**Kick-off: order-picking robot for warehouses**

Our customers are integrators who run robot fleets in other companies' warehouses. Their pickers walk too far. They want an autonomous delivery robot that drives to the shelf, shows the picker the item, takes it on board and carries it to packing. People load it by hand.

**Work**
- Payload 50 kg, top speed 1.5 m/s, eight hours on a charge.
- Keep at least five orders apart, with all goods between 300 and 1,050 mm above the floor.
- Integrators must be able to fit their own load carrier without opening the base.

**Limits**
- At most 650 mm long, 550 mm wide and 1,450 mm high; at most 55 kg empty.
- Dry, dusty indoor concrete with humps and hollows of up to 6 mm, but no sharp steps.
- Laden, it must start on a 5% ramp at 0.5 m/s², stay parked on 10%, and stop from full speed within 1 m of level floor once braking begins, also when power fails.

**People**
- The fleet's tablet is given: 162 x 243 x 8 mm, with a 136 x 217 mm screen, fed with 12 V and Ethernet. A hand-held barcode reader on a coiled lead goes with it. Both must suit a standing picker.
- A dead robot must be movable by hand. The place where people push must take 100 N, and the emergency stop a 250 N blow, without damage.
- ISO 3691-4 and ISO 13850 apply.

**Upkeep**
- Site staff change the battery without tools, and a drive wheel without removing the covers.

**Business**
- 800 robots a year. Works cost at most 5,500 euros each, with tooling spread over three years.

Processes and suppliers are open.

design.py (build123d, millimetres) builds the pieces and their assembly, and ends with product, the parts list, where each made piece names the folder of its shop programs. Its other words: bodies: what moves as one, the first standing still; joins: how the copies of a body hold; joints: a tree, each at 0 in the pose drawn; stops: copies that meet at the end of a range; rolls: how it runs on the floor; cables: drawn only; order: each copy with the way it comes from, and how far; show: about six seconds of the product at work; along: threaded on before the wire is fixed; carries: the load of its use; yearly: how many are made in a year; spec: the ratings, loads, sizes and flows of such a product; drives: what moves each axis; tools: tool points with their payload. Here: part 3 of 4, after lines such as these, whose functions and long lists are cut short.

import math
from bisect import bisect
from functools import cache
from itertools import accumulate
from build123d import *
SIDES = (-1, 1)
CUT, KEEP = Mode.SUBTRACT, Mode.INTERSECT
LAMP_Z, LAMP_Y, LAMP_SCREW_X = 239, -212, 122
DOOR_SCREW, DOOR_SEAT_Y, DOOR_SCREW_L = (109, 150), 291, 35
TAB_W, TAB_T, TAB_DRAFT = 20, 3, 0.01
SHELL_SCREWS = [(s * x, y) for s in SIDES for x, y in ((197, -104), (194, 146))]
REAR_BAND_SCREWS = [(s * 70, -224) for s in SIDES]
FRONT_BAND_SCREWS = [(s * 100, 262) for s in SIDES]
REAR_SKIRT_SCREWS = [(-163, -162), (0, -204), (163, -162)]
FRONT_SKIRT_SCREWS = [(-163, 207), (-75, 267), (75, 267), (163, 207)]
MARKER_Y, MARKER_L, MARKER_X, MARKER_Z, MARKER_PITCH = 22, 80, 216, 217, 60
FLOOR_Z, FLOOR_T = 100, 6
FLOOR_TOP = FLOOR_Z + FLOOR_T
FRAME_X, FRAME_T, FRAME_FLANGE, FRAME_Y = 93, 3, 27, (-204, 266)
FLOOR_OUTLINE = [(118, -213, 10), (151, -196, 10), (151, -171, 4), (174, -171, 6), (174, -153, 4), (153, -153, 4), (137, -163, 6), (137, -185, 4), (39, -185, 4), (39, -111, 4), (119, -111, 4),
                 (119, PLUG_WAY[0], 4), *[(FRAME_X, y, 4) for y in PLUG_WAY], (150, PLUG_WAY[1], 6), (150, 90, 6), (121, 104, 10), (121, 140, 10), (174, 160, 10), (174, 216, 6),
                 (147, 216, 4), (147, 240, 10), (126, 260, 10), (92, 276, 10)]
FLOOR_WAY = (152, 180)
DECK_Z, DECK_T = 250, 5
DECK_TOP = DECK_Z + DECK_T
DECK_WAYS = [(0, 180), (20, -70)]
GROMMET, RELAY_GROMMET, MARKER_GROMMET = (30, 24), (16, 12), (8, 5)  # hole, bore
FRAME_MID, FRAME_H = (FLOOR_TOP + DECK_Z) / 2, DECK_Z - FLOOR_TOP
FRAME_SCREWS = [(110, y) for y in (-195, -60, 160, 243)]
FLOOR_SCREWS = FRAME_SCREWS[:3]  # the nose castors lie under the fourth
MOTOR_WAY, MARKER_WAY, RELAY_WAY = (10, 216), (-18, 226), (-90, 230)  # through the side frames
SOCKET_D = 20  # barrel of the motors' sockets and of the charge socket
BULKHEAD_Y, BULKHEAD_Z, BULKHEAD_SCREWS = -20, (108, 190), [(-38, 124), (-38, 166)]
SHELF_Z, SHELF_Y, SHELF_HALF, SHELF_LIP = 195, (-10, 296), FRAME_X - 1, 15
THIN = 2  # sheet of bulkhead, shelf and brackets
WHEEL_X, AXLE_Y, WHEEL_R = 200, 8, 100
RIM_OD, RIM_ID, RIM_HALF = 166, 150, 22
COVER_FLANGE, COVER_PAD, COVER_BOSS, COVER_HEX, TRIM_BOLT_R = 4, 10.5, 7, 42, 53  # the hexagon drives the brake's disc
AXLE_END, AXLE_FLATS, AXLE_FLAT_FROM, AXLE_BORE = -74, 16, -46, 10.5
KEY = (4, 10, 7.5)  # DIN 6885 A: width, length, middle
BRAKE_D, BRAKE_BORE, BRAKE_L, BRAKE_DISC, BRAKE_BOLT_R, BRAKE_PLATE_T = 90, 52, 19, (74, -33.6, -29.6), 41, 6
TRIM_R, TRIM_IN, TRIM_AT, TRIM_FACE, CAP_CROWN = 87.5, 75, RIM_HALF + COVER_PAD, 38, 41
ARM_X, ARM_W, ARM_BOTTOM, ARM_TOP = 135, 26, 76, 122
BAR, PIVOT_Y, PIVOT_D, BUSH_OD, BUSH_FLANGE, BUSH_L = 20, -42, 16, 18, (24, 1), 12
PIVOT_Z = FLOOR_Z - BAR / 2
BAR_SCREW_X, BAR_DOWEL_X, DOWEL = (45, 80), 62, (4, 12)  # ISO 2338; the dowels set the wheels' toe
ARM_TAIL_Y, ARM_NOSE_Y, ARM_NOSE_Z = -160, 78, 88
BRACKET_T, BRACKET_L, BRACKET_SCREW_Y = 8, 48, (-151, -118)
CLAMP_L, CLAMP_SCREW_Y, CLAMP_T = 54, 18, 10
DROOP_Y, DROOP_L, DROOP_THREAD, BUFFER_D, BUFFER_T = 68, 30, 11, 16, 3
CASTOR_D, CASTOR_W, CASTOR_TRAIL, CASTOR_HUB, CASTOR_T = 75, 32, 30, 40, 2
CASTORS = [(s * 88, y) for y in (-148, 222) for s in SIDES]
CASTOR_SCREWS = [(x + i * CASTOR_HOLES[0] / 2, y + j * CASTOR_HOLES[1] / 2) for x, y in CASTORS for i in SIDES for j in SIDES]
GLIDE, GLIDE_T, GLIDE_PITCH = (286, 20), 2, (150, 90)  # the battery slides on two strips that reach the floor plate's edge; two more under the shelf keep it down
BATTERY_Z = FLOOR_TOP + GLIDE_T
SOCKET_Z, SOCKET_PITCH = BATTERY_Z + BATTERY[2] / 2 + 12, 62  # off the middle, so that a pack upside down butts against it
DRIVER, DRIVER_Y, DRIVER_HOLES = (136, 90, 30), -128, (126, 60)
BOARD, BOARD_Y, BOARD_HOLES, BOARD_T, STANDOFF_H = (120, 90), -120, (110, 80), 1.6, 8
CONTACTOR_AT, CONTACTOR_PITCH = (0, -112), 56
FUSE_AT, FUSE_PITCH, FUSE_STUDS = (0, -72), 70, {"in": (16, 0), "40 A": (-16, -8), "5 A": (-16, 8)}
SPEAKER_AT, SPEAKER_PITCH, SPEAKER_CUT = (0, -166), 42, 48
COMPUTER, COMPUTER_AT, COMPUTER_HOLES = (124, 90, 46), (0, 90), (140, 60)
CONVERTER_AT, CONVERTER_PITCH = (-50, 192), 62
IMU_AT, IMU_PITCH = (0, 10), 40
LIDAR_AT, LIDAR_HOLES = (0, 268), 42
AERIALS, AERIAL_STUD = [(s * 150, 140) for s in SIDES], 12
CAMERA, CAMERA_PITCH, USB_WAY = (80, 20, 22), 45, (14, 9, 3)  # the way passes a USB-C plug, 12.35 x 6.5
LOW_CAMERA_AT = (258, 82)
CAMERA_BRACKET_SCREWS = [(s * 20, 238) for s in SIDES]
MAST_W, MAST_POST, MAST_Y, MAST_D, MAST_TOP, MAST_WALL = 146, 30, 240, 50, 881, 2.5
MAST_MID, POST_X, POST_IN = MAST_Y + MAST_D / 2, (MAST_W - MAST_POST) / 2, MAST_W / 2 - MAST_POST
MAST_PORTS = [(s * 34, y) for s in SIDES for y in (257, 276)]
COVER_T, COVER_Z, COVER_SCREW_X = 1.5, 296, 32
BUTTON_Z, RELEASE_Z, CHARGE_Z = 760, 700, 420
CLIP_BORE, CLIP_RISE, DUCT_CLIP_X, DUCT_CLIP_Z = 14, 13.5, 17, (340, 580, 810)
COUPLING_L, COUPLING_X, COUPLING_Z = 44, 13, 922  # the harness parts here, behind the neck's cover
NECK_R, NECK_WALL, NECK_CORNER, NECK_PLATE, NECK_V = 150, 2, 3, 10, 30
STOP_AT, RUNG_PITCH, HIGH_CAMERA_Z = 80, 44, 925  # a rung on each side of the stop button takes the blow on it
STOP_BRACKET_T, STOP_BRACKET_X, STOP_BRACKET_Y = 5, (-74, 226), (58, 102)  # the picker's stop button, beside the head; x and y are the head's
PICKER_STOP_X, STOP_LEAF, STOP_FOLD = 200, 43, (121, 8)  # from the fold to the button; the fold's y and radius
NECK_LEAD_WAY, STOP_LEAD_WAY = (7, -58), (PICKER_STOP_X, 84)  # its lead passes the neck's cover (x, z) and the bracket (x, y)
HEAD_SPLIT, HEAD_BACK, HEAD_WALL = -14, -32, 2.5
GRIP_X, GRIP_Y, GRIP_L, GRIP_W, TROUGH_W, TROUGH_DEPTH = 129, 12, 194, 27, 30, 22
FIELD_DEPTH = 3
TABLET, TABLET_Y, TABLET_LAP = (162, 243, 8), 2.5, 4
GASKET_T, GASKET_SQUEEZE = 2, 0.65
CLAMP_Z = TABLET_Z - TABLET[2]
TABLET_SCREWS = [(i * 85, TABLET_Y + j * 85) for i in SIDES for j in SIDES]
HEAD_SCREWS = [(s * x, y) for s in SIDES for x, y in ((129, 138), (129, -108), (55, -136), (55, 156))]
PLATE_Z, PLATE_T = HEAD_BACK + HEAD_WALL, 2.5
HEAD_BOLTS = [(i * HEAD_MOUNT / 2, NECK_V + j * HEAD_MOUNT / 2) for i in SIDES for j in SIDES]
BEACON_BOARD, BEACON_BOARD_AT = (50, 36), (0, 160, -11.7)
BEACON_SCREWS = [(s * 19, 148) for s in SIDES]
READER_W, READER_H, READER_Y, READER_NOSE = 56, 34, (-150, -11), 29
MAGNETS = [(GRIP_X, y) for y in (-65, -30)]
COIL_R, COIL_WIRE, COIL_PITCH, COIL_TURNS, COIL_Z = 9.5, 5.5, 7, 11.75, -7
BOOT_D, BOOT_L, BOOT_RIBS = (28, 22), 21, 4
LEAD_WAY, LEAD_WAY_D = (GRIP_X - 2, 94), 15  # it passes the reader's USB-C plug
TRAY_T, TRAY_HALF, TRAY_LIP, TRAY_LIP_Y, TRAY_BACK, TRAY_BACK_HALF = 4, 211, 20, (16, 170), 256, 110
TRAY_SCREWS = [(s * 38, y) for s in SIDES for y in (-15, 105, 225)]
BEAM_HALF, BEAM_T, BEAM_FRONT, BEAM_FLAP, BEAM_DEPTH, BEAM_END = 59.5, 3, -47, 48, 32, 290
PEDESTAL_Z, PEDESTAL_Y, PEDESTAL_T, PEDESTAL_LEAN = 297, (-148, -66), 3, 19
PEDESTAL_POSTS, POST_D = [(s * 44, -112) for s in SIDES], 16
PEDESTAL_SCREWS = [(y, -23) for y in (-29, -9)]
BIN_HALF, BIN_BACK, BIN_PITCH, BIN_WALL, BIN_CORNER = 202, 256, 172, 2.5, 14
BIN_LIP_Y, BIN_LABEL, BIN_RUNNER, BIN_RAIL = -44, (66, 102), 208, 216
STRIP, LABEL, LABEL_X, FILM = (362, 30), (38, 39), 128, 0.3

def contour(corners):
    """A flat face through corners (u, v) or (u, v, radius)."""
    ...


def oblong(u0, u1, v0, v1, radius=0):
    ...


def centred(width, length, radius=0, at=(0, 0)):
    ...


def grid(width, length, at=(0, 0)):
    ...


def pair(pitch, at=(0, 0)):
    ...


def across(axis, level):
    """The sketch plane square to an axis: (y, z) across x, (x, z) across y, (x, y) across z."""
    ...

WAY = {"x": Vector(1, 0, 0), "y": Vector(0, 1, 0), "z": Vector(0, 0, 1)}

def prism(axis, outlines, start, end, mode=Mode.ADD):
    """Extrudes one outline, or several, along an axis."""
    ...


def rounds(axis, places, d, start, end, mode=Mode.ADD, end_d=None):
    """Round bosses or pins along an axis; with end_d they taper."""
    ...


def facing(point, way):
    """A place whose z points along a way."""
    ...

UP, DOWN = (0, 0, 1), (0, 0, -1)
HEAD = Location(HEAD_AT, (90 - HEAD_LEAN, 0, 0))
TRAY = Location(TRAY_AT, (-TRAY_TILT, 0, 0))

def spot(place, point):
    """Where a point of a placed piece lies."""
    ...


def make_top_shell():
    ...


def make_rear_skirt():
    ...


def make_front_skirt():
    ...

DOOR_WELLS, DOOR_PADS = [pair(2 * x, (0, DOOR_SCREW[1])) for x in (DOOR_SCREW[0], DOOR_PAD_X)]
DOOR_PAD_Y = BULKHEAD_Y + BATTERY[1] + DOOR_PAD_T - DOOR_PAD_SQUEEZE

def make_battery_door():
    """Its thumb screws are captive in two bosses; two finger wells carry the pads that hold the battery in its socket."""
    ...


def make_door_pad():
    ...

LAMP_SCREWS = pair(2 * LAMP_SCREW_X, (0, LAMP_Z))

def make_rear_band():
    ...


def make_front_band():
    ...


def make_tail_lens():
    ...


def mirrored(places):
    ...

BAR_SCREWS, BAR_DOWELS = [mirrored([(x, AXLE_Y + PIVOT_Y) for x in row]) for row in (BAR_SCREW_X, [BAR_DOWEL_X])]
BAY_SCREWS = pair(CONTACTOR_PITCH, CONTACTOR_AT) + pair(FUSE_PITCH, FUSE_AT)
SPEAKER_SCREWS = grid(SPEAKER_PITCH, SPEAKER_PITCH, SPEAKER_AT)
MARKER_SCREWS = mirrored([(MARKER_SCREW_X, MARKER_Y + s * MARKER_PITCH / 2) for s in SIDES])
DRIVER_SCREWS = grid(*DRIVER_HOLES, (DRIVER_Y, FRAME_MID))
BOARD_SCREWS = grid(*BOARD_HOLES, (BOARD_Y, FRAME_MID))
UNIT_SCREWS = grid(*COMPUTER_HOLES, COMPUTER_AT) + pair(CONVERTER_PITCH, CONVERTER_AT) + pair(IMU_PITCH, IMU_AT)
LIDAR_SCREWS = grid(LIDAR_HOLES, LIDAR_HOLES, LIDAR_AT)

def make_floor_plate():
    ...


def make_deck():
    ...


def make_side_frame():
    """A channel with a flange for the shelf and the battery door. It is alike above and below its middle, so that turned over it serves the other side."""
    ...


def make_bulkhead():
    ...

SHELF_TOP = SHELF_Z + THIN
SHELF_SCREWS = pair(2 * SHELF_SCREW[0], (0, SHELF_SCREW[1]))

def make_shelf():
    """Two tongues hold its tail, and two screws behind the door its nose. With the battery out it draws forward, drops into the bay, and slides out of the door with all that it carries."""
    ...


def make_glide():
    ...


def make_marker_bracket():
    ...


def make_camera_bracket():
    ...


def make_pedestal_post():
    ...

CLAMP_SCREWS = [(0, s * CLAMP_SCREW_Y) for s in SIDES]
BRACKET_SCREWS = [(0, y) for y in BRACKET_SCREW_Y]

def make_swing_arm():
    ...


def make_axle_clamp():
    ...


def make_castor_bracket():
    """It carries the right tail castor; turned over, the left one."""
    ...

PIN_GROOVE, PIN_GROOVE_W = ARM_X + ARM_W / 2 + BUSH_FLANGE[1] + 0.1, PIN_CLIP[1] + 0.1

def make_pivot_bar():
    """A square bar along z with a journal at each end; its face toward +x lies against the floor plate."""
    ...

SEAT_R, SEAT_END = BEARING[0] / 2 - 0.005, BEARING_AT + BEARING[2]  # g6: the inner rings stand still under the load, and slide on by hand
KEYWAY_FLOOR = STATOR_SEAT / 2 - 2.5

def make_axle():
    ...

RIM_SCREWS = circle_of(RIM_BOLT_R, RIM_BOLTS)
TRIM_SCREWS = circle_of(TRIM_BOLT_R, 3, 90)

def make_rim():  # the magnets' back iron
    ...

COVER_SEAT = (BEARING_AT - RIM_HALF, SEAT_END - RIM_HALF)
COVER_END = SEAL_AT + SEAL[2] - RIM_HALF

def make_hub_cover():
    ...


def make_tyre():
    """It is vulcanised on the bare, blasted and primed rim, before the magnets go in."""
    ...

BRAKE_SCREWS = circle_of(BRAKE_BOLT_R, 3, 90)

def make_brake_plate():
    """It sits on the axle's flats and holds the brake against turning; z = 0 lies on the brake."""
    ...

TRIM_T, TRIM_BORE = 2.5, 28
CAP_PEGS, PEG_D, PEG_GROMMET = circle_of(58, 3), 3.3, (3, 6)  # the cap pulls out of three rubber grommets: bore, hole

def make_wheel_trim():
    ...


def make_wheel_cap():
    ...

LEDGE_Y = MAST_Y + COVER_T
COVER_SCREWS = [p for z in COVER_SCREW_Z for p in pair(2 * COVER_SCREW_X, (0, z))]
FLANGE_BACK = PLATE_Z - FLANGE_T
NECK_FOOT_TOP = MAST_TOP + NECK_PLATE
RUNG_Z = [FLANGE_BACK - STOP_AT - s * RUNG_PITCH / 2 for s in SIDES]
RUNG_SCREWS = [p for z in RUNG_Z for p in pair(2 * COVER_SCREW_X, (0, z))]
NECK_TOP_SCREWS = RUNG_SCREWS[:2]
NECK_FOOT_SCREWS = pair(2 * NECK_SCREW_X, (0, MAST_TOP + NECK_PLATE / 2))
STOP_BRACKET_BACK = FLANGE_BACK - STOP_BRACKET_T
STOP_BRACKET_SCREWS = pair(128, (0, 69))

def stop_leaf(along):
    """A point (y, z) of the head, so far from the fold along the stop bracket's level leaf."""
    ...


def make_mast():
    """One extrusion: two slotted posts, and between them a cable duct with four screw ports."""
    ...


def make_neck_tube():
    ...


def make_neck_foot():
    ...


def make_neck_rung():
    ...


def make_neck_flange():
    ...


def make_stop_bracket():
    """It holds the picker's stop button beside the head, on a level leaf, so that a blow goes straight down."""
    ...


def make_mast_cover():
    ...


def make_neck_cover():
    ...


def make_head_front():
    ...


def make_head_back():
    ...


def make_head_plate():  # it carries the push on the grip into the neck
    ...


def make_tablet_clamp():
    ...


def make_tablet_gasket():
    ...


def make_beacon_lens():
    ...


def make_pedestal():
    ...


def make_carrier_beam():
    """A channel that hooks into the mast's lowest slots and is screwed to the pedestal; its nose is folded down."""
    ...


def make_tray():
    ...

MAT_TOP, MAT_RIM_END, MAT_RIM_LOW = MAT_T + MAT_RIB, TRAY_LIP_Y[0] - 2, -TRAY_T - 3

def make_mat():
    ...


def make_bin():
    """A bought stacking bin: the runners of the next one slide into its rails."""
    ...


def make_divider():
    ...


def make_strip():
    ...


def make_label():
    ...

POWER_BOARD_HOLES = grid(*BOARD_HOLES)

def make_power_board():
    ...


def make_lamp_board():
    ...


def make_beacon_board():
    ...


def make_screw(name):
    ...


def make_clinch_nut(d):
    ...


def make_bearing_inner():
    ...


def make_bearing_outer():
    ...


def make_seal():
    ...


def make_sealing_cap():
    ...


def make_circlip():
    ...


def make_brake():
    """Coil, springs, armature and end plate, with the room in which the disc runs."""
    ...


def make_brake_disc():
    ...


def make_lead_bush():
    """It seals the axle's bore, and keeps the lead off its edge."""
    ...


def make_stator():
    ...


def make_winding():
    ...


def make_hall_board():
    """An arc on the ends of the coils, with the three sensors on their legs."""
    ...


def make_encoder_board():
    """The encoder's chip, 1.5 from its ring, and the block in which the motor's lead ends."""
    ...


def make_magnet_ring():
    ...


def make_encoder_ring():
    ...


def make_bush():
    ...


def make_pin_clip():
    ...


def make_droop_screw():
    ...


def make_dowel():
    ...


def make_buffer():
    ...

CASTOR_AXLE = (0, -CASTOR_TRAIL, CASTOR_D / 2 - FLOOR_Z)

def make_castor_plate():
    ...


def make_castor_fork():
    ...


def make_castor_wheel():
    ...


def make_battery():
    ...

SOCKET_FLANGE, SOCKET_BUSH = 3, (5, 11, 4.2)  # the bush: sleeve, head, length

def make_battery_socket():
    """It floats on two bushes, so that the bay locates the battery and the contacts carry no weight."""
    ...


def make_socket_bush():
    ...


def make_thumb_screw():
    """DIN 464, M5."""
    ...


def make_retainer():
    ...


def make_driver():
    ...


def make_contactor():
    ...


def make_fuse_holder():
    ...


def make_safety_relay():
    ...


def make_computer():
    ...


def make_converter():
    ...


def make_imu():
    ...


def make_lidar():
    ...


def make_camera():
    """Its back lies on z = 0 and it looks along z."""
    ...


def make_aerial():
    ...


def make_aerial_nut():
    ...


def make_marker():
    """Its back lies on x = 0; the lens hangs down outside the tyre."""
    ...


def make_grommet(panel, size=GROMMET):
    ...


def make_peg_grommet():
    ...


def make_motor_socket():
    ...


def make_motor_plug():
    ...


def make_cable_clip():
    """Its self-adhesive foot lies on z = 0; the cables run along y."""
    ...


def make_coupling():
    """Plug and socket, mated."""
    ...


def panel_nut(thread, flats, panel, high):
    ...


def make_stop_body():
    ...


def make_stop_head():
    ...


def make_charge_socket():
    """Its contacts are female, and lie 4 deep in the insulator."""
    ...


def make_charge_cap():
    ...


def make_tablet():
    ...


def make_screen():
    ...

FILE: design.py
READER_FACE = Plane((GRIP_X, READER_Y[0] + READER_NOSE / 2, READER_H / 2), x_dir=(1, 0, 0), z_dir=(0, -READER_H, READER_NOSE))
READER_WINDOW, READER_BEZEL = (40, 26), 7
READER_KEY = centred(22, 36, 3, (GRIP_X, -82))
READER_KEEPER = oblong(GRIP_X - 7, GRIP_X + 7, MAGNETS[0][1] - 8, MAGNETS[1][1] + 8, 6)  # steel, for the cradle's magnets


@cache
def reader_form():
    nose, tail = READER_Y
    with BuildPart() as form:
        prism("y", oblong(GRIP_X - READER_W / 2, GRIP_X + READER_W / 2, 0, READER_H, 7), nose, tail)
        fillet(form.edges().group_by(Axis.Y)[-1], 5)
        split(bisect_by=READER_FACE, keep=Keep.BOTTOM)
    return form.part


def make_reader():
    with BuildPart() as reader:
        add(reader_form())
        split(bisect_by=READER_FACE.offset(-READER_BEZEL), keep=Keep.BOTTOM)
        prism("z", oblong(GRIP_X - 12, GRIP_X + 12, GRIP_Y - GRIP_L / 2 + 2, READER_Y[1], 11), -TROUGH_DEPTH, 5)  # the keel that lies in the trough
        prism("z", READER_KEY, READER_H - 1, READER_H, CUT)
        prism("z", READER_KEEPER, -TROUGH_DEPTH, 1 - TROUGH_DEPTH, CUT)
    return reader.part


def make_reader_keeper():
    with BuildPart() as keeper:
        prism("z", READER_KEEPER, -TROUGH_DEPTH, 1 - TROUGH_DEPTH)
    return keeper.part


def reader_pane(depth):
    return Solid.extrude(READER_FACE.offset(-3) * contour(centred(*READER_WINDOW, 3)), READER_FACE.z_dir * depth)


def make_reader_nose():
    with BuildPart() as nose:
        add(reader_form())
        split(bisect_by=READER_FACE.offset(-READER_BEZEL), keep=Keep.TOP)
        add(reader_pane(4), mode=CUT)
    return nose.part


def make_reader_window():
    with BuildPart() as window:
        add(reader_pane(1))
    return window.part


def make_reader_key():
    with BuildPart() as key:
        prism("z", READER_KEY, READER_H - 1, READER_H + 1)
    return key.part


def make_reader_boot():
    start, rib = READER_Y[1], BOOT_L / BOOT_RIBS
    with BuildPart() as boot:
        for k in range(BOOT_RIBS):
            d = BOOT_D[0] + (BOOT_D[1] - BOOT_D[0]) * k / (BOOT_RIBS - 1)
            rounds("y", [(GRIP_X, COIL_Z)], d, start + k * rib, start + (k + 1) * rib, end_d=d - 3)
    return boot.part


def make_reader_lead():
    with BuildPart() as lead:
        path = Edge.make_helix(COIL_PITCH, COIL_PITCH * COIL_TURNS, COIL_R, center=(GRIP_X, READER_Y[1] + BOOT_L + COIL_WIRE / 2, COIL_Z), normal=(0, 1, 0))
        sweep(Face(Wire.make_circle(COIL_WIRE / 2, Plane(path @ 0, z_dir=path % 0))), path, is_frenet=True)
    return lead.part


def make_lead_anchor():  # moulded on the reader's lead, it takes the pull into the shell
    floor, under = -TROUGH_DEPTH, -TROUGH_DEPTH - HEAD_WALL
    with BuildPart() as anchor:
        rounds("z", [LEAD_WAY], LEAD_WAY_D + 4, floor, COIL_Z - COIL_R - COIL_WIRE / 2)
        rounds("z", [LEAD_WAY], LEAD_WAY_D, floor, under)
        rounds("z", [LEAD_WAY], LEAD_WAY_D + 2.2, under, under - 4.5, end_d=LEAD_WAY_D - 1)
    return anchor.part


def make_magnet():
    with BuildPart() as magnet:
        rounds("z", [(0, 0)], 10, 0, 3)
    return magnet.part


# ---- bought parts, to their data sheets -----------------------------------------------------------------------------

PARALLEL_KEY_B = 4  # width
PARALLEL_KEY_H = 4  # height
PARALLEL_KEY_L = 10  # length over the round ends
PARALLEL_KEY_CHAMFER = 0.2  # chamfer of the long edges


def make_parallel_key_key():
    with BuildPart() as key:
        with BuildSketch():
            SlotOverall(PARALLEL_KEY_L, PARALLEL_KEY_B)
        extrude(amount=PARALLEL_KEY_H)
        chamfer(key.faces().sort_by(Axis.Z)[0].edges() + key.faces().sort_by(Axis.Z)[-1].edges(), PARALLEL_KEY_CHAMFER)
    return key.part


HEXAGON_STANDOFF_MALE_M = 3  # both threads, major diameter
HEXAGON_STANDOFF_MALE_PITCH = 0.5  # thread pitch
HEXAGON_STANDOFF_MALE_L = 8  # length of the hexagon, the height that it gives
HEXAGON_STANDOFF_MALE_STUD = 6  # stud length
HEXAGON_STANDOFF_MALE_AF = 5.5  # width across flats
HEXAGON_STANDOFF_MALE_DEPTH = 6  # female thread depth


def make_hexagon_standoff_male_standoff():
    up, down = (Align.CENTER, Align.CENTER, Align.MIN), (Align.CENTER, Align.CENTER, Align.MAX)
    with BuildPart() as standoff:
        Cylinder(0.59 * HEXAGON_STANDOFF_MALE_AF, HEXAGON_STANDOFF_MALE_L, align=up)
        chamfer(standoff.edges().filter_by(GeomType.CIRCLE), 0.08 * HEXAGON_STANDOFF_MALE_AF)  # turned ends, which cut the hexagon's corners
        with BuildSketch():
            RegularPolygon(HEXAGON_STANDOFF_MALE_AF / 2, 6, major_radius=False, rotation=30)
        extrude(amount=HEXAGON_STANDOFF_MALE_L, mode=Mode.INTERSECT)
        with Locations((0, 0, HEXAGON_STANDOFF_MALE_L)):
            Cylinder(HEXAGON_STANDOFF_MALE_M / 2, HEXAGON_STANDOFF_MALE_DEPTH, align=down, mode=Mode.SUBTRACT)  # female thread, at its major diameter
        Cylinder(HEXAGON_STANDOFF_MALE_M / 2 - 0.65 * HEXAGON_STANDOFF_MALE_PITCH, 1.5 * HEXAGON_STANDOFF_MALE_PITCH, align=down)  # undercut
        with Locations((0, 0, -1.5 * HEXAGON_STANDOFF_MALE_PITCH)):
            Cylinder(HEXAGON_STANDOFF_MALE_M / 2, HEXAGON_STANDOFF_MALE_STUD - 1.5 * HEXAGON_STANDOFF_MALE_PITCH, align=down)  # stud
        chamfer(standoff.edges().group_by(Axis.Z)[0], 0.6 * HEXAGON_STANDOFF_MALE_PITCH)
    return standoff.part


SPEAKER_FRAME_W = 52  # frame's width, both ways
SPEAKER_FRAME_DEEP = 32  # depth behind the flange
SPEAKER_FRAME_CUT = 48  # cut-out
SPEAKER_FRAME_PITCH = 42  # between the screw holes, both ways
SPEAKER_FRAME_HOLE = 3.4  # screw hole
SPEAKER_FRAME_TRAY = 18  # basket depth
SPEAKER_FRAME_MAG = 40  # magnet diameter
SPEAKER_FRAME_MAG_T = 8  # magnet thickness
SPEAKER_FRAME_MAG_ID = 20  # magnet's hole
SPEAKER_FRAME_PLATE = 3  # thickness of each steel plate at the magnet


def make_speaker_frame_frame():
    a, b = SPEAKER_FRAME_CUT / 2 - 1.5, min(SPEAKER_FRAME_MAG / 2 + 3, SPEAKER_FRAME_CUT / 2 - 2)
    with BuildPart() as frame:
        with BuildSketch(Plane.XZ):  # 0.8 mm sheet, pressed to a bowl
            with BuildLine():
                Polyline((0, -SPEAKER_FRAME_TRAY), (b, -SPEAKER_FRAME_TRAY), (a + 0.9, 0), (a + 0.9, 0.8), (a, 0.8), (b - 0.9, -SPEAKER_FRAME_TRAY + 0.8), (0, -SPEAKER_FRAME_TRAY + 0.8), close=True)
            make_face()
        revolve(axis=Axis.Z)
        with PolarLocations((a + b) / 2, 4):
            with Locations((0, 0, -SPEAKER_FRAME_TRAY * 0.48)):
                Box(12, SPEAKER_FRAME_CUT * 0.42, SPEAKER_FRAME_TRAY * 0.5, mode=Mode.SUBTRACT)  # windows behind the cone
        with BuildSketch():
            with BuildSketch(mode=Mode.PRIVATE) as rounds:
                Circle(SPEAKER_FRAME_W / 2)
                with GridLocations(SPEAKER_FRAME_PITCH, SPEAKER_FRAME_PITCH, 2, 2):
                    Circle(SPEAKER_FRAME_HOLE)
            make_hull(rounds.sketch.edges())
            Circle(a, mode=Mode.SUBTRACT)
            with GridLocations(SPEAKER_FRAME_PITCH, SPEAKER_FRAME_PITCH, 2, 2):
                Circle(SPEAKER_FRAME_HOLE / 2, mode=Mode.SUBTRACT)
        extrude(amount=0.8)
        with Locations((0, 0, -SPEAKER_FRAME_TRAY), (0, 0, -SPEAKER_FRAME_TRAY - SPEAKER_FRAME_PLATE - SPEAKER_FRAME_MAG_T)):
            Cylinder(SPEAKER_FRAME_MAG / 2 - 1, SPEAKER_FRAME_PLATE, align=(Align.CENTER, Align.CENTER, Align.MAX))
        with Locations((0, 0, -SPEAKER_FRAME_TRAY)):
            Cylinder(SPEAKER_FRAME_MAG_ID / 2 - 2, SPEAKER_FRAME_DEEP - SPEAKER_FRAME_TRAY, align=(Align.CENTER, Align.CENTER, Align.MAX))  # the pole
    return frame.part


def make_speaker_frame_magnet():
    with BuildPart() as magnet:
        with Locations((0, 0, -SPEAKER_FRAME_TRAY - SPEAKER_FRAME_PLATE)):
            Cylinder(SPEAKER_FRAME_MAG / 2, SPEAKER_FRAME_MAG_T, align=(Align.CENTER, Align.CENTER, Align.MAX))
            Cylinder(SPEAKER_FRAME_MAG_ID / 2, SPEAKER_FRAME_MAG_T, align=(Align.CENTER, Align.CENTER, Align.MAX), mode=Mode.SUBTRACT)
        chamfer(magnet.edges().filter_by(GeomType.CIRCLE), 0.5)
    return magnet.part


def make_speaker_frame_cone():
    a, c, low, roll = SPEAKER_FRAME_CUT / 2 - 1.5, SPEAKER_FRAME_MAG_ID / 2 - 1.4, -SPEAKER_FRAME_TRAY + 2.5, 0.08 * SPEAKER_FRAME_W
    with BuildPart() as cone:
        with BuildSketch(Plane.XZ):  # edge, half-round roll, cone and dust cap: one curve drawn twice, 0.4 mm apart
            with BuildLine():
                for z in (0.8, 1.2):
                    Line((a + 1.5, z), (a - 0.5, z))
                    ThreePointArc((a - 0.5, z), (a - 0.5 - roll / 2, z + 0.35 * roll), (a - 0.5 - roll, z))
                    Line((a - 0.5 - roll, z), (c, low + z))
                    ThreePointArc((c, low + z), (c / 2, low + z + 0.26 * c), (0, low + z + 0.35 * c))
                Line((a + 1.5, 0.8), (a + 1.5, 1.2))
                Line((0, low + 0.35 * c + 0.8), (0, low + 0.35 * c + 1.2))
            make_face()
        revolve(axis=Axis.Z)
        with BuildSketch(Plane.XY.offset(0.8)):  # the card ring that holds the edge down
            Circle(SPEAKER_FRAME_W / 2 - 0.5)
            Circle(a + 0.5, mode=Mode.SUBTRACT)
            with GridLocations(SPEAKER_FRAME_PITCH, SPEAKER_FRAME_PITCH, 2, 2):
                Circle(SPEAKER_FRAME_HOLE, mode=Mode.SUBTRACT)
        extrude(amount=1.2)
    return cone.part


def make_speaker_frame_terminals():
    inner = SPEAKER_FRAME_MAG / 2 - 0.9
    long = min(SPEAKER_FRAME_CUT / 2 - 0.8, SPEAKER_FRAME_MAG / 2 + 8) - inner  # so that the tags pass the cut-out
    with BuildPart() as terminals:
        with Locations((0, -inner, -SPEAKER_FRAME_TRAY)):
            Box(10, 2.8, 1, align=(Align.CENTER, Align.MAX, Align.MAX))  # fibre board under the bowl's floor
        with Locations((-3, -inner, -SPEAKER_FRAME_TRAY - 1), (3, -inner, -SPEAKER_FRAME_TRAY - 1)):
            Box(2.4, long, 0.5, align=(Align.CENTER, Align.MAX, Align.MAX))
    return terminals.part


PANEL_PUSH_BUTTON_BARREL = 19  # barrel thread, major diameter
PANEL_PUSH_BUTTON_HEAD = 22  # head diameter
PANEL_PUSH_BUTTON_HEAD_H = 2  # head height
PANEL_PUSH_BUTTON_BUTTON = 14.5  # button diameter
PANEL_PUSH_BUTTON_RAISE = 0.3  # how far the button stands above the head
PANEL_PUSH_BUTTON_TRAVEL = 2.5  # button travel
PANEL_PUSH_BUTTON_THREAD_L = 16  # threaded length behind the panel's front
PANEL_PUSH_BUTTON_DEPTH = 30  # depth behind the panel's front, without the tabs
PANEL_PUSH_BUTTON_TABS = [[-4.75, 0], [0, 0], [4.75, 0]]  # tabs' places, x and y
PANEL_PUSH_BUTTON_TAB_L = 7  # tab length
PANEL_PUSH_BUTTON_NUT = 22  # nut across flats
PANEL_PUSH_BUTTON_PANEL = 2  # panel thickness for which the nut is drawn
PANEL_PUSH_BUTTON_RING = []  # diameter of the light ring, on lit sizes


def make_panel_push_button_body():
    with BuildPart() as body:
        with Locations((0, 0, PANEL_PUSH_BUTTON_HEAD_H / 2)):
            Cylinder(PANEL_PUSH_BUTTON_HEAD / 2, PANEL_PUSH_BUTTON_HEAD_H)
        chamfer(body.edges().sort_by(Axis.Z)[-1], 0.8)
        with Locations((0, 0, -PANEL_PUSH_BUTTON_THREAD_L / 2)):
            Cylinder(PANEL_PUSH_BUTTON_BARREL / 2, PANEL_PUSH_BUTTON_THREAD_L)
        with Locations((0, 0, -PANEL_PUSH_BUTTON_DEPTH / 2)):
            Cylinder(PANEL_PUSH_BUTTON_BARREL / 2 - 1, PANEL_PUSH_BUTTON_DEPTH)  # plastic switch block
        with Locations(*[(x, y, -PANEL_PUSH_BUTTON_DEPTH - PANEL_PUSH_BUTTON_TAB_L / 2) for x, y in PANEL_PUSH_BUTTON_TABS]):
            Box(0.5, 2.2 if PANEL_PUSH_BUTTON_BARREL < 14 else 2.8, PANEL_PUSH_BUTTON_TAB_L)
        with Locations(*[Location((x, y, -PANEL_PUSH_BUTTON_DEPTH - PANEL_PUSH_BUTTON_TAB_L + 2), (0, 90, 0)) for x, y in PANEL_PUSH_BUTTON_TABS]):
            Cylinder(0.6, 1, mode=Mode.SUBTRACT)
        for ring in PANEL_PUSH_BUTTON_RING:  # light ring round the button
            with Locations((0, 0, PANEL_PUSH_BUTTON_HEAD_H)):
                Cylinder(ring / 2, 0.5, mode=Mode.SUBTRACT)
        with Locations((0, 0, PANEL_PUSH_BUTTON_HEAD_H - 2.6 - PANEL_PUSH_BUTTON_TRAVEL)):
            Cylinder(PANEL_PUSH_BUTTON_BUTTON / 2 + 0.1, 9, align=(Align.CENTER, Align.CENTER, Align.MIN), mode=Mode.SUBTRACT)
    return body.part


def make_panel_push_button_button():
    with BuildPart() as button:
        with Locations((0, 0, PANEL_PUSH_BUTTON_HEAD_H - 2.5)):
            Cylinder(PANEL_PUSH_BUTTON_BUTTON / 2, 2.5 + PANEL_PUSH_BUTTON_RAISE, align=(Align.CENTER, Align.CENTER, Align.MIN))
        fillet(button.edges().sort_by(Axis.Z)[-1], 0.25)
    return button.part


def make_panel_push_button_nut():
    with BuildPart() as nut:
        with BuildSketch(Plane.XY.offset(-PANEL_PUSH_BUTTON_PANEL)):
            RegularPolygon(PANEL_PUSH_BUTTON_NUT / 2, 6, major_radius=False)
            Circle(PANEL_PUSH_BUTTON_BARREL / 2 + 0.04, mode=Mode.SUBTRACT)
        extrude(amount=-3)
    return nut.part


# ---- where the pieces lie -------------------------------------------------------------------------------------------

HERE = Location()
WHEELS = [Location((s * WHEEL_X, AXLE_Y, WHEEL_R), (0, s * 90, 0)) for s in SIDES]
FLIP = Rot(0, 180, 0)
COVERS = [w * turn * Pos(0, 0, RIM_HALF) for w in WHEELS for turn in (FLIP, HERE)]  # inner and outer, left then right
BEARINGS = [c * Pos(0, 0, COVER_SEAT[0]) for c in COVERS]
ARMS = [Pos(s * ARM_X, AXLE_Y, 0) for s in SIDES]
BAR_AT = Plane((0, AXLE_Y + PIVOT_Y, PIVOT_Z), x_dir=UP, z_dir=(1, 0, 0)).location
PIN_CLIPS = [Plane((s * (PIN_GROOVE + 0.05), AXLE_Y + PIVOT_Y, PIVOT_Z), x_dir=(0, s, 0), z_dir=(s, 0, 0)).location for s in SIDES]
BRAKE_PLATES = [w * Pos(0, 0, AXLE_FLAT_FROM) * FLIP for w in WHEELS]
FRAMES = [Location((s * FRAME_X, 0, FRAME_MID), (0, 90 - 90 * s, 0)) for s in SIDES]
MARKER_SIDES = [Location((0, MARKER_Y, 0), (0, 0, 90 - 90 * s)) for s in SIDES]
DRIVER_AT = Plane((-FRAME_X, DRIVER_Y, FRAME_MID), x_dir=(0, 1, 0), z_dir=(1, 0, 0)).location
RELAY_AT = Plane((FRAME_X + FRAME_T, DRIVER_Y, FRAME_MID), x_dir=(0, 1, 0), z_dir=(1, 0, 0)).location
MOTOR_SOCKETS = [Location((s * (FRAME_X + FRAME_T), *MOTOR_WAY), (0, s * 90, 0)) for s in SIDES]
POWER_BOARD_AT = Plane((FRAME_X - STANDOFF_H, BOARD_Y, FRAME_MID), x_dir=(0, -1, 0), z_dir=(-1, 0, 0)).location
LAMP_BOARD_AT = Location((0, LAMP_Y + BOARD_T, LAMP_Z), (90, 0, 0))
SOCKET_AT = Location((0, BULKHEAD_Y - THIN, SOCKET_Z), (90, 0, 0))
SPEAKER = Pos(*SPEAKER_AT, FLOOR_Z) * Rot(180, 0, 0)
MAST_FRONT = MAST_Y + MAST_D
CAMERAS = [Location((0, y, z), (-90, 0, 0)) for y, z in (LOW_CAMERA_AT, (MAST_FRONT, HIGH_CAMERA_Z))]
BUTTON_AT, RELEASE_AT, CHARGE_AT = [Location((0, MAST_FRONT, z), (-90, 0, 0)) for z in (BUTTON_Z, RELEASE_Z, CHARGE_Z)]
COUPLING_Y, DUCT_Y = LEDGE_Y + CLIP_RISE, MAST_FRONT - MAST_WALL - CLIP_RISE
CLIPS = [*[Location((s * COUPLING_X, LEDGE_Y, COUPLING_Z), (-90, 0, 0)) for s in SIDES], *[Location((s * DUCT_CLIP_X, MAST_FRONT - MAST_WALL, z), (90, 0, 0)) for z in DUCT_CLIP_Z for s in SIDES]]
GLIDES = [Location((s * pitch / 2, FLOOR_OUTLINE[-1][1] - GLIDE[0] / 2, z), (0, 0, 90)) for pitch, z in zip(GLIDE_PITCH, (FLOOR_TOP, SHELF_Z - GLIDE_T)) for s in SIDES]
STOP = HEAD * Location((0, NECK_V + MAST_D / 2, FLANGE_BACK - STOP_AT), (-90, 0, 0))
PICKER_STOP = Pos(*spot(HEAD, (PICKER_STOP_X, *stop_leaf(STOP_LEAF))))
NECK_GROMMET_AT = HEAD * Location((NECK_LEAD_WAY[0], NECK_V + MAST_D / 2 - COVER_T, NECK_LEAD_WAY[1]), (-90, 0, 0))
BRACKET_CLIP_AT = HEAD * Plane((120, STOP_LEAD_WAY[1], STOP_BRACKET_BACK), x_dir=(0, 1, 0), z_dir=DOWN).location
BINS = [TRAY * Pos(0, 0, MAT_TOP + k * BIN_PITCH) for k in range(3)]
LABEL_AT = Location((0, BIN_LIP_Y, sum(BIN_LABEL) / 2), (90, 0, 0))
DROOP_HEAD = ARM_NOSE_Z + DROOP_L


def on(axis, places, level, way, frame=HERE):
    """Places for screws whose heads bear on a level and face a way (+1 or -1) along an axis."""
    return [frame * facing(across(axis, level).from_local_coords(p), WAY[axis] * way) for p in places]


def on_both(places, x, way=1):
    return [p for s in SIDES for p in on("x", places, s * x, s * way)]

NUTS = {  # name: thread, places; left before right
    "Floor nut": (5, on("z", mirrored(FLOOR_SCREWS), FLOOR_TOP + FRAME_T, 1)),
    "Deck nut": (5, on("z", mirrored(FRAME_SCREWS), DECK_Z - FRAME_T, -1)),
    "Door nut": (5, on("y", DOOR_WELLS, FRAME_Y[1] - FRAME_T, -1)),
    "Driver nut": (4, on("x", DRIVER_SCREWS, -FRAME_X - FRAME_T, -1)),
    "Relay nut": (4, on("x", DRIVER_SCREWS, FRAME_X, -1)),
    "Bulkhead nut": (4, on_both(BULKHEAD_SCREWS, FRAME_X - THIN, -1)),
    "Socket nut": (3, on("y", pair(SOCKET_PITCH, (0, SOCKET_Z)), BULKHEAD_Y, 1)),
    "Shelf nut": (4, on("y", SHELF_SCREWS, FRAME_Y[1] - FRAME_T, -1)),
    "Unit nut": (3, on("z", UNIT_SCREWS + LIDAR_SCREWS, SHELF_Z, -1)),
    "Beam nut": (5, [TRAY * p for p in on_both(PEDESTAL_SCREWS, BEAM_HALF - BEAM_T, -1)]),
    "Tray nut": (5, on("z", TRAY_SCREWS, -TRAY_T - BEAM_T, -1, TRAY)),
}

# Screws in metal are set with medium threadlocker, except those of the shelf and those that touch a plastic piece.
SCREWS = {  # name: size, places
    "Castor screw": ("ISO4762 M6x8", on("z", CASTOR_SCREWS, FLOOR_Z - CASTOR_T, -1)),
    "Bar screw": ("ISO4762 M6x16", on("z", BAR_SCREWS, FLOOR_TOP, 1)),
    "Bracket screw": ("ISO4762 M6x20", [p for a in ARMS for p in on("z", BRACKET_SCREWS, ARM_TOP, 1, a)]),
    "Clamp screw": ("ISO4762 M6x25", [p for a in ARMS for p in on("z", CLAMP_SCREWS, WHEEL_R - AXLE_FLATS / 2 - CLAMP_T, -1, a)]),
    "Brake screw": ("ISO10642 M4x12", [p for b in BRAKE_PLATES for p in on("z", BRAKE_SCREWS, BRAKE_PLATE_T, 1, b)]),
    "Hub screw": ("ISO7380 M4x12", [p for c in COVERS for p in on("z", RIM_SCREWS, COVER_FLANGE, 1, c)]),
    "Trim screw": ("ISO7380 M4x8", [p for w in WHEELS for p in on("z", TRIM_SCREWS, TRIM_AT + TRIM_T, 1, w)]),
    "Floor screw": ("ISO4762 M5x12", on("z", mirrored(FLOOR_SCREWS), FLOOR_Z, -1)),
    "Deck screw": ("ISO4762 M5x12", on("z", mirrored(FRAME_SCREWS), DECK_TOP, 1)),
    "Bulkhead screw": ("ISO4762 M4x8", on_both(BULKHEAD_SCREWS, FRAME_X + FRAME_T)),
    "Shelf screw": ("ISO4762 M4x8", on("y", SHELF_SCREWS, FRAME_Y[1] + THIN, 1)),
    "Driver screw": ("ISO4762 M4x8", on("x", DRIVER_SCREWS, THIN - FRAME_X, 1)),
    "Relay screw": ("ISO4762 M4x8", on("z", grid(*DRIVER_HOLES), THIN, 1, RELAY_AT)),
    "Board screw": ("ISO4762 M3x6", on("z", POWER_BOARD_HOLES, BOARD_T, 1, POWER_BOARD_AT)),
    "Socket screw": ("ISO4762 M3x8", on("z", pair(SOCKET_PITCH), SOCKET_BUSH[2], 1, SOCKET_AT)),
    "Bay screw": ("ISO4762 M4x8", on("z", BAY_SCREWS, FLOOR_TOP + THIN, 1)),
    "Speaker screw": ("ISO4762 M3x6", on("z", SPEAKER_SCREWS, FLOOR_Z - 0.8, -1)),
    "Unit screw": ("ISO4762 M3x6", on("z", UNIT_SCREWS + LIDAR_SCREWS, SHELF_TOP + THIN, 1)),
    "Camera screw": ("ISO7380 M3x6", [p for c, t in zip(CAMERAS, (THIN, COVER_T)) for p in on("z", pair(CAMERA_PITCH), -t, -1, c)]),
    "Camera bracket screw": ("ISO4762 M4x6", on("z", CAMERA_BRACKET_SCREWS, FLOOR_Z - THIN, -1)),
    "Marker screw": ("ISO7380 M3x8", [p for m in MARKER_SIDES for p in on("x", pair(MARKER_PITCH, (0, MARKER_Z)), MARKER_X - THIN, -1, m)]),
    "Marker bracket screw": ("ISO7380 M4x8", on("z", MARKER_SCREWS, DECK_TOP + THIN, 1)),
    "Post screw": ("ISO4762 M6x16", on("z", PEDESTAL_POSTS, DECK_Z, -1)),
    "Mast screw": ("ISO4762 M6x25", on("z", MAST_PORTS, DECK_Z, -1)),
    "Neck screw": ("ISO4762 M6x25", on("z", MAST_PORTS, NECK_FOOT_TOP, 1)),
    "Mast cover screw": ("ISO7380 M3x6", on("y", COVER_SCREWS, MAST_Y, -1) + on("y", NECK_TOP_SCREWS, NECK_V - MAST_D / 2, -1, HEAD)),
    "Neck cover screw": ("ISO7380 M3x6", on("y", NECK_FOOT_SCREWS, MAST_FRONT, 1) + on("y", RUNG_SCREWS, NECK_V + MAST_D / 2, 1, HEAD)),
    "Stop bracket screw": ("ISO4762 M5x12", on("z", STOP_BRACKET_SCREWS, STOP_BRACKET_BACK, -1, HEAD)),
    "Band screw": ("ISO7380 M4x8", on("z", REAR_BAND_SCREWS + FRONT_BAND_SCREWS, DECK_TOP + TAB_T, 1)),
    "Skirt screw": ("ISO7380 M4x8", on("z", REAR_SKIRT_SCREWS + FRONT_SKIRT_SCREWS, FLOOR_Z - TAB_T, -1)),
    "Shell screw": ("TAPPING 3.5x16", on("z", SHELL_SCREWS, DECK_Z, -1)),
    "Lamp screw": ("TAPPING 3.5x13", on("y", LAMP_SCREWS, LAMP_Y + BOARD_T, 1)),
    "Head bolt": ("ISO7380 M5x10", on("z", HEAD_BOLTS, PLATE_Z + PLATE_T, 1, HEAD)),
    "Head screw": ("TAPPING 3.5x16", on("z", HEAD_SCREWS, HEAD_BACK, -1, HEAD)),
    "Tablet screw": ("TAPPING 3.5x9.5", on("z", TABLET_SCREWS, CLAMP_Z - THIN, -1, HEAD)),
    "Beacon screw": ("TAPPING 3.5x9.5", on("z", BEACON_SCREWS, BEACON_BOARD_AT[2], -1, HEAD)),
    "Pedestal screw": ("ISO7380 M6x12", on("z", PEDESTAL_POSTS, PEDESTAL_Z + PEDESTAL_T, 1)),
    "Beam screw": ("ISO7380 M5x10", [TRAY * p for p in on_both(PEDESTAL_SCREWS, BEAM_HALF + PEDESTAL_T)]),
    "Tray screw": ("ISO10642 M5x10", on("z", TRAY_SCREWS, 0, 1, TRAY)),
}


def put(piece, places):
    return [place * piece for place in places]


def screws(name):
    size, places = SCREWS[name]
    return put(make_screw(size), places)


def nuts(name):
    d, places = NUTS[name]
    return put(make_clinch_nut(d), places)


def level(places, z):
    return [Pos(x, y, z) for x, y in places]


if __name__ == "__main__":
    assembly = Compound(children=[
        Pos(0, 0, FLOOR_Z) * make_floor_plate(),  # Floor plate-1
        *put(make_side_frame(), FRAMES),  # Side frame
        HERE * make_bulkhead(),  # Bulkhead-1
        HERE * make_shelf(),  # Shelf-1
        Pos(0, 0, DECK_Z) * make_deck(),  # Deck-1
        Pos(*FLOOR_WAY, FLOOR_Z) * make_grommet(FLOOR_T),  # Floor grommet-1
        *put(make_grommet(DECK_T), level(DECK_WAYS, DECK_Z)),  # Deck grommet
        *put(make_grommet(FRAME_T, MARKER_GROMMET), on_both([MARKER_WAY], FRAME_X)),  # Frame grommet
        *put(make_grommet(FRAME_T, RELAY_GROMMET), on("x", [RELAY_WAY], FRAME_X, 1)),  # Relay grommet
        *put(make_motor_socket(), MOTOR_SOCKETS),  # Motor socket
        *put(panel_nut(SOCKET_D, 24, FRAME_T, 4), MOTOR_SOCKETS),  # Motor socket nut
        *put(make_motor_plug(), MOTOR_SOCKETS),  # Motor plug
        *put(make_castor_plate(), level(CASTORS, FLOOR_Z)),  # Castor plate
        *put(make_castor_fork(), level(CASTORS, FLOOR_Z)),  # Castor fork
        *put(make_castor_wheel(), [p * Location(CASTOR_AXLE, (0, 90, 0)) for p in level(CASTORS, FLOOR_Z)]),  # Castor wheel
        BAR_AT * make_pivot_bar(),  # Pivot bar-1
        *put(make_dowel(), level(BAR_DOWELS, FLOOR_Z - DOWEL[1] / 2)),  # Bar dowel
        *put(make_pin_clip(), PIN_CLIPS),  # Pin clip
        *put(make_swing_arm(), ARMS),  # Swing arm
        *put(make_bush(), [a * p for a in ARMS for p in on_both([(PIVOT_Y, PIVOT_Z)], ARM_W / 2)]),  # Bush
        *put(make_axle_clamp(), [a * Pos(0, 0, WHEEL_R - AXLE_FLATS / 2 - CLAMP_T) for a in ARMS]),  # Axle clamp
        *put(make_castor_bracket(), [Pos(0, 0, FLOOR_Z + BRACKET_T / 2) * turn for turn in (FLIP, HERE)]),  # Castor bracket
        *put(make_droop_screw(), [a * Pos(0, DROOP_Y, DROOP_HEAD) for a in ARMS]),  # Droop screw
        *put(make_buffer(), [a * Pos(0, DROOP_Y, z) for a in ARMS for z in (ARM_NOSE_Z, DROOP_HEAD - BUFFER_T)]),  # Buffer
        *put(make_axle(), WHEELS),  # Axle
        *put(make_parallel_key_key(), [w * Location((KEYWAY_FLOOR, 0, KEY[2]), (0, 90, 0)) for w in WHEELS]),  # Key
        *put(make_stator(), WHEELS),  # Stator
        *put(make_winding(), WHEELS),  # Winding
        *put(make_hall_board(), WHEELS),  # Hall board
        *put(make_encoder_board(), WHEELS),  # Encoder board
        *put(make_magnet_ring(), WHEELS),  # Magnet ring
        *put(make_rim(), WHEELS),  # Rim
        *put(make_hub_cover(), COVERS),  # Hub cover
        *put(make_bearing_inner(), BEARINGS),  # Bearing inner ring
        *put(make_bearing_outer(), BEARINGS),  # Bearing outer ring
        *put(make_seal(), [c * Pos(0, 0, COVER_END) * FLIP for c in COVERS[::2]]),  # Shaft seal
        *put(make_sealing_cap(), [c * Pos(0, 0, COVER_END) * FLIP for c in COVERS[1::2]]),  # Sealing cap
        *put(make_circlip(), [w * Pos(0, 0, SEAT_END + 0.05) for w in WHEELS]),  # Circlip
        *put(make_lead_bush(), [w * Pos(0, 0, AXLE_END) for w in WHEELS]),  # Lead bush
        *put(make_brake(), WHEELS),  # Brake
        *put(make_brake_disc(), WHEELS),  # Brake disc
        *put(make_brake_plate(), BRAKE_PLATES),  # Brake plate
        *put(make_encoder_ring(), COVERS[::2]),  # Encoder ring
        *put(make_tyre(), WHEELS),  # Tyre
        *put(make_wheel_trim(), WHEELS),  # Wheel trim
        *put(make_peg_grommet(), [w * p for w in WHEELS for p in level(CAP_PEGS, TRIM_AT)]),  # Cap grommet
        *put(make_wheel_cap(), WHEELS),  # Wheel cap
        *put(make_glide(), GLIDES),  # Battery glide
        Pos(0, BULKHEAD_Y, BATTERY_Z) * make_battery(),  # Battery-1
        SOCKET_AT * make_battery_socket(),  # Battery socket-1
        *put(make_socket_bush(), on("z", pair(SOCKET_PITCH), 0, 1, SOCKET_AT)),  # Socket bush
        Pos(*FUSE_AT, FLOOR_TOP) * make_fuse_holder(),  # Fuse holder-1
        Pos(*CONTACTOR_AT, FLOOR_TOP) * make_contactor(),  # Contactor-1
        DRIVER_AT * make_driver(),  # Wheel driver-1
        RELAY_AT * make_safety_relay(),  # Safety relay-1
        *put(make_hexagon_standoff_male_standoff(), on("x", BOARD_SCREWS, FRAME_X, -1)),  # Standoff
        POWER_BOARD_AT * make_power_board(),  # Power board-1
        SPEAKER * make_speaker_frame_frame(),  # Speaker frame-1
        SPEAKER * make_speaker_frame_magnet(),  # Speaker magnet-1
        SPEAKER * make_speaker_frame_cone(),  # Speaker cone-1
        SPEAKER * make_speaker_frame_terminals(),  # Speaker terminals-1
        Pos(*COMPUTER_AT, SHELF_TOP) * make_computer(),  # Computer-1
        Pos(*CONVERTER_AT, SHELF_TOP) * make_converter(),  # Converter-1
        Pos(*IMU_AT, SHELF_TOP) * make_imu(),  # Inertial unit-1
        Pos(*LIDAR_AT, SHELF_TOP) * make_lidar(),  # Laser scanner-1
        HERE * make_camera_bracket(),  # Camera bracket-1
        *put(make_camera(), CAMERAS),  # Depth camera
        *put(make_aerial(), level(AERIALS, DECK_TOP)),  # Aerial
        *put(make_aerial_nut(), on("z", AERIALS, DECK_Z, -1)),  # Aerial nut
        *put(make_marker_bracket(), MARKER_SIDES),  # Marker bracket
        *put(make_marker(), [m * Pos(MARKER_X, 0, MARKER_Z) for m in MARKER_SIDES]),  # Side marker
        HERE * make_rear_band(),  # Rear band-1
        HERE * make_front_band(),  # Front band-1
        HERE * make_tail_lens(),  # Tail lens-1
        LAMP_BOARD_AT * make_lamp_board(),  # Lamp board-1
        HERE * make_top_shell(),  # Top shell-1
        HERE * make_rear_skirt(),  # Rear skirt-1
        HERE * make_front_skirt(),  # Front skirt-1
        HERE * make_battery_door(),  # Battery door-1
        *put(make_door_pad(), [Location((x, DOOR_PAD_Y, z), (90, 0, 0)) for x, z in DOOR_PADS]),  # Door pad
        *put(make_thumb_screw(), on("y", DOOR_WELLS, DOOR_SEAT_Y, 1)),  # Door screw
        *put(make_retainer(), on("y", DOOR_WELLS, FRAME_Y[1] + 2, 1)),  # Screw retainer
        HERE * make_mast(),  # Mast-1
        HERE * make_mast_cover(),  # Mast cover-1
        BUTTON_AT * make_panel_push_button_body(),  # Power button body-1
        BUTTON_AT * make_panel_push_button_button(),  # Power button-1
        BUTTON_AT * Pos(0, 0, PANEL_PUSH_BUTTON_PANEL - MAST_WALL) * make_panel_push_button_nut(),  # Power button nut-1
        RELEASE_AT * make_panel_push_button_body(),  # Release button body-1
        RELEASE_AT * make_panel_push_button_button(),  # Release button-1
        RELEASE_AT * Pos(0, 0, PANEL_PUSH_BUTTON_PANEL - MAST_WALL) * make_panel_push_button_nut(),  # Release button nut-1
        CHARGE_AT * make_charge_socket(),  # Charge socket-1
        CHARGE_AT * panel_nut(SOCKET_D, 23, MAST_WALL, 3),  # Charge socket nut-1
        CHARGE_AT * make_charge_cap(),  # Charge cap-1
        *put(make_cable_clip(), CLIPS),  # Cable clip
        Pos(-COUPLING_X, COUPLING_Y, COUPLING_Z) * make_coupling(),  # Tablet coupling-1
        Pos(COUPLING_X, COUPLING_Y, COUPLING_Z) * make_coupling(),  # Stop coupling-1
        Pos(0, 0, MAST_TOP) * make_neck_foot(),  # Neck foot-1
        *put(make_neck_tube(), [Pos(s * POST_X, 0, 0) for s in SIDES]),  # Neck tube
        *put(make_neck_rung(), [HEAD * Pos(0, NECK_V, z - NECK_PLATE / 2) for z in RUNG_Z]),  # Neck rung
        HEAD * Pos(0, NECK_V, FLANGE_BACK) * make_neck_flange(),  # Neck flange-1
        HERE * make_neck_cover(),  # Neck cover-1
        STOP * make_stop_body(),  # Stop button body-1
        STOP * make_stop_head(),  # Stop button-1
        STOP * panel_nut(22, 27, COVER_T, 5),  # Stop button nut-1
        HEAD * make_stop_bracket(),  # Stop bracket-1
        PICKER_STOP * make_stop_body(),  # Picker stop body-1
        PICKER_STOP * make_stop_head(),  # Picker stop-1
        PICKER_STOP * panel_nut(22, 27, STOP_BRACKET_T, 5),  # Picker stop nut-1
        NECK_GROMMET_AT * make_grommet(COVER_T, MARKER_GROMMET),  # Neck grommet-1
        HEAD * Pos(*STOP_LEAD_WAY, STOP_BRACKET_BACK) * make_grommet(STOP_BRACKET_T, MARKER_GROMMET),  # Bracket grommet-1
        BRACKET_CLIP_AT * make_cable_clip(),  # Bracket clip-1
        HEAD * make_head_back(),  # Head back-1
        HEAD * Pos(0, 0, PLATE_Z) * make_head_plate(),  # Head plate-1
        HEAD * make_head_front(),  # Head front-1
        HEAD * Pos(0, TABLET_Y, -FIELD_DEPTH - HEAD_WALL - GASKET_T) * make_tablet_gasket(),  # Tablet gasket-1
        HEAD * make_tablet(),  # Tablet-1
        HEAD * make_screen(),  # Screen-1
        HEAD * Pos(0, 0, CLAMP_Z - THIN) * make_tablet_clamp(),  # Tablet clamp-1
        HEAD * Pos(*BEACON_BOARD_AT) * make_beacon_board(),  # Beacon board-1
        HEAD * make_beacon_lens(),  # Beacon lens-1
        *put(make_magnet(), on("z", MAGNETS, -TROUGH_DEPTH, -1, HEAD)),  # Cradle magnet
        HEAD * make_reader(),  # Reader-1
        HEAD * make_reader_keeper(),  # Reader keeper-1
        HEAD * make_reader_nose(),  # Reader nose-1
        HEAD * make_reader_window(),  # Reader window-1
        HEAD * make_reader_key(),  # Reader key-1
        HEAD * make_reader_boot(),  # Reader boot-1
        HEAD * make_reader_lead(),  # Reader lead-1
        HEAD * make_lead_anchor(),  # Reader anchor-1
        *put(make_pedestal_post(), level(PEDESTAL_POSTS, DECK_TOP)),  # Pedestal post
        HERE * make_pedestal(),  # Pedestal-1
        TRAY * make_carrier_beam(),  # Carrier beam-1
        TRAY * make_tray(),  # Tray-1
        TRAY * make_mat(),  # Mat-1
        *put(make_bin(), BINS),  # Bin
        *put(make_divider(), BINS),  # Divider
        BINS[0] * LABEL_AT * make_strip(),  # Red strip-1
        BINS[1] * LABEL_AT * make_strip(),  # Yellow strip-1
        BINS[2] * LABEL_AT * make_strip(),  # Blue strip-1
        *put(make_label(), [b * LABEL_AT * Location((s * LABEL_X, 0, FILM), (0, 0, 90 - 90 * s)) for b in BINS for s in SIDES]),  # Code tag
        *nuts("Floor nut"),  # Floor nut
        *nuts("Deck nut"),  # Deck nut
        *nuts("Door nut"),  # Door nut
        *nuts("Driver nut"),  # Driver nut
        *nuts("Relay nut"),  # Relay nut
        *nuts("Bulkhead nut"),  # Bulkhead nut
        *nuts("Socket nut"),  # Socket nut
        *nuts("Shelf nut"),  # Shelf nut
        *nuts("Unit nut"),  # Unit nut
        *nuts("Beam nut"),  # Beam nut
        *nuts("Tray nut"),  # Tray nut
        *screws("Castor screw"),  # Castor screw
        *screws("Bar screw"),  # Bar screw
        *screws("Bracket screw"),  # Bracket screw
        *screws("Brake screw"),  # Brake screw
        *screws("Clamp screw"),  # Clamp screw
        *screws("Hub screw"),  # Hub screw
        *screws("Trim screw"),  # Trim screw
        *screws("Floor screw"),  # Floor screw
        *screws("Deck screw"),  # Deck screw
        *screws("Bulkhead screw"),  # Bulkhead screw
        *screws("Shelf screw"),  # Shelf screw
        *screws("Driver screw"),  # Driver screw
        *screws("Relay screw"),  # Relay screw
        *screws("Board screw"),  # Board screw
        *screws("Socket screw"),  # Socket screw
        *screws("Bay screw"),  # Bay screw
        *screws("Speaker screw"),  # Speaker screw
        *screws("Unit screw"),  # Unit screw
        *screws("Camera screw"),  # Camera screw
        *screws("Camera bracket screw"),  # Camera bracket screw
        *screws("Marker screw"),  # Marker screw
        *screws("Marker bracket screw"),  # Marker bracket screw
        *screws("Post screw"),  # Post screw
        *screws("Mast screw"),  # Mast screw
        *screws("Neck screw"),  # Neck screw
        *screws("Mast cover screw"),  # Mast cover screw
        *screws("Neck cover screw"),  # Neck cover screw
        *screws("Stop bracket screw"),  # Stop bracket screw
        *screws("Band screw"),  # Band screw
        *screws("Skirt screw"),  # Skirt screw
        *screws("Shell screw"),  # Shell screw
        *screws("Lamp screw"),  # Lamp screw
        *screws("Head bolt"),  # Head bolt
        *screws("Head screw"),  # Head screw
        *screws("Tablet screw"),  # Tablet screw
        *screws("Beacon screw"),  # Beacon screw
        *screws("Pedestal screw"),  # Pedestal screw
        *screws("Beam screw"),  # Beam screw
        *screws("Tray screw"),  # Tray screw
    ])


def made(folder, material, finish, **more):
    return {"folder": folder, "material": material, "finish": finish, **more}


def bought(name, material, finish, grams, **more):
    return {"bought": name, "material": material, "finish": finish, "grams": grams, **more}


def thread(d, pitch, start, end, male=False):
    return {"male": male, "d": d, "pitch": pitch, "from": list(start), "to": list(end)}


WHITE, BLACK, GREY, PAINT, ALLOY = "#f4f3ea plastic", "#17191b plastic", "#999c98 plastic", "#a4a7a6 paint", "aluminium 6061-T6"
SHEET_ALLOY, SHEET_STEEL = "aluminium 5052-H32", "steel DC01"
CASTOR = "swivel castor, top plate 90 x 66, 75 x 32 grey rubber, 60 kg"
MOTOR = "frameless outer-rotor hub motor kit 150 x 24, 24 V 200 W, 7 N m, Hall sensors, thermistor, 4096-line magnetic encoder"
BRAKE = "slim hollow-shaft spring-applied brake 90 x 19, 6 N m, 24 V, 12 W to lift and 3 W to hold, with release screws"
BATTERY_SOCKET = "blind-mate blade battery connector, 60 A, with signal pins, floating 2 mm each way"
MOTOR_SOCKET = "keyed hybrid panel socket M23, 3 x 20 A and 14 signal contacts"
READER = "hand-held 2D barcode reader, USB 5 V, with coiled lead"
TABLET_UNIT = "tablet computer with 10.1 inch touch screen, 12 V 15 W, Ethernet and USB"
STOP_UNIT = "emergency stop button 22 mm, 40 mm head, short body, twist release, 2 NC"
BUTTON_UNIT = "panel push button 19 mm, latching, flush, 5 A"
RELEASE_UNIT = "panel push button 19 mm, momentary, flush, 5 A"
SPEAKER_UNIT = "full-range loudspeaker 52 x 52 x 32, 8 ohm, 5 W"
CHARGE_UNIT = "keyed panel socket 20 mm, 3 shrouded female contacts, 15 A, with captive cap"

PIECES = {
    "Floor plate": made("floor_plate", "mild steel S235", "zinc steel"),
    "Side frame": made("side_frame", SHEET_STEEL, "zinc steel"),
    "Bulkhead": made("bulkhead", SHEET_STEEL, "zinc steel"),
    "Shelf": made("shelf", SHEET_STEEL, "zinc steel"),
    "Deck": made("deck", ALLOY, "aluminium"),
    "Battery glide": made("battery_glide", "PET", "white plastic"),
    "Camera bracket": made("camera_bracket", SHEET_STEEL, "black paint"),
    "Marker bracket": made("marker_bracket", SHEET_STEEL, "black paint"),
    "Pivot bar": made("pivot_bar", "steel C45", "zinc steel"),
    "Swing arm": made("swing_arm", ALLOY, "aluminium"),
    "Axle clamp": made("axle_clamp", "mild steel S235", "zinc steel"),
    "Castor bracket": made("castor_bracket", "mild steel S235", "zinc steel"),
    "Brake plate": made("brake_plate", "mild steel S235", "zinc steel"),
    "Axle": made("axle", "steel C45", "blackened steel"),
    "Rim": made("rim", "mild steel S235", "blackened steel"),
    "Hub cover": made("hub_cover", "aluminium A380", "aluminium"),
    "Tyre": made("tyre", "rubber NR", "#26292b rubber"),
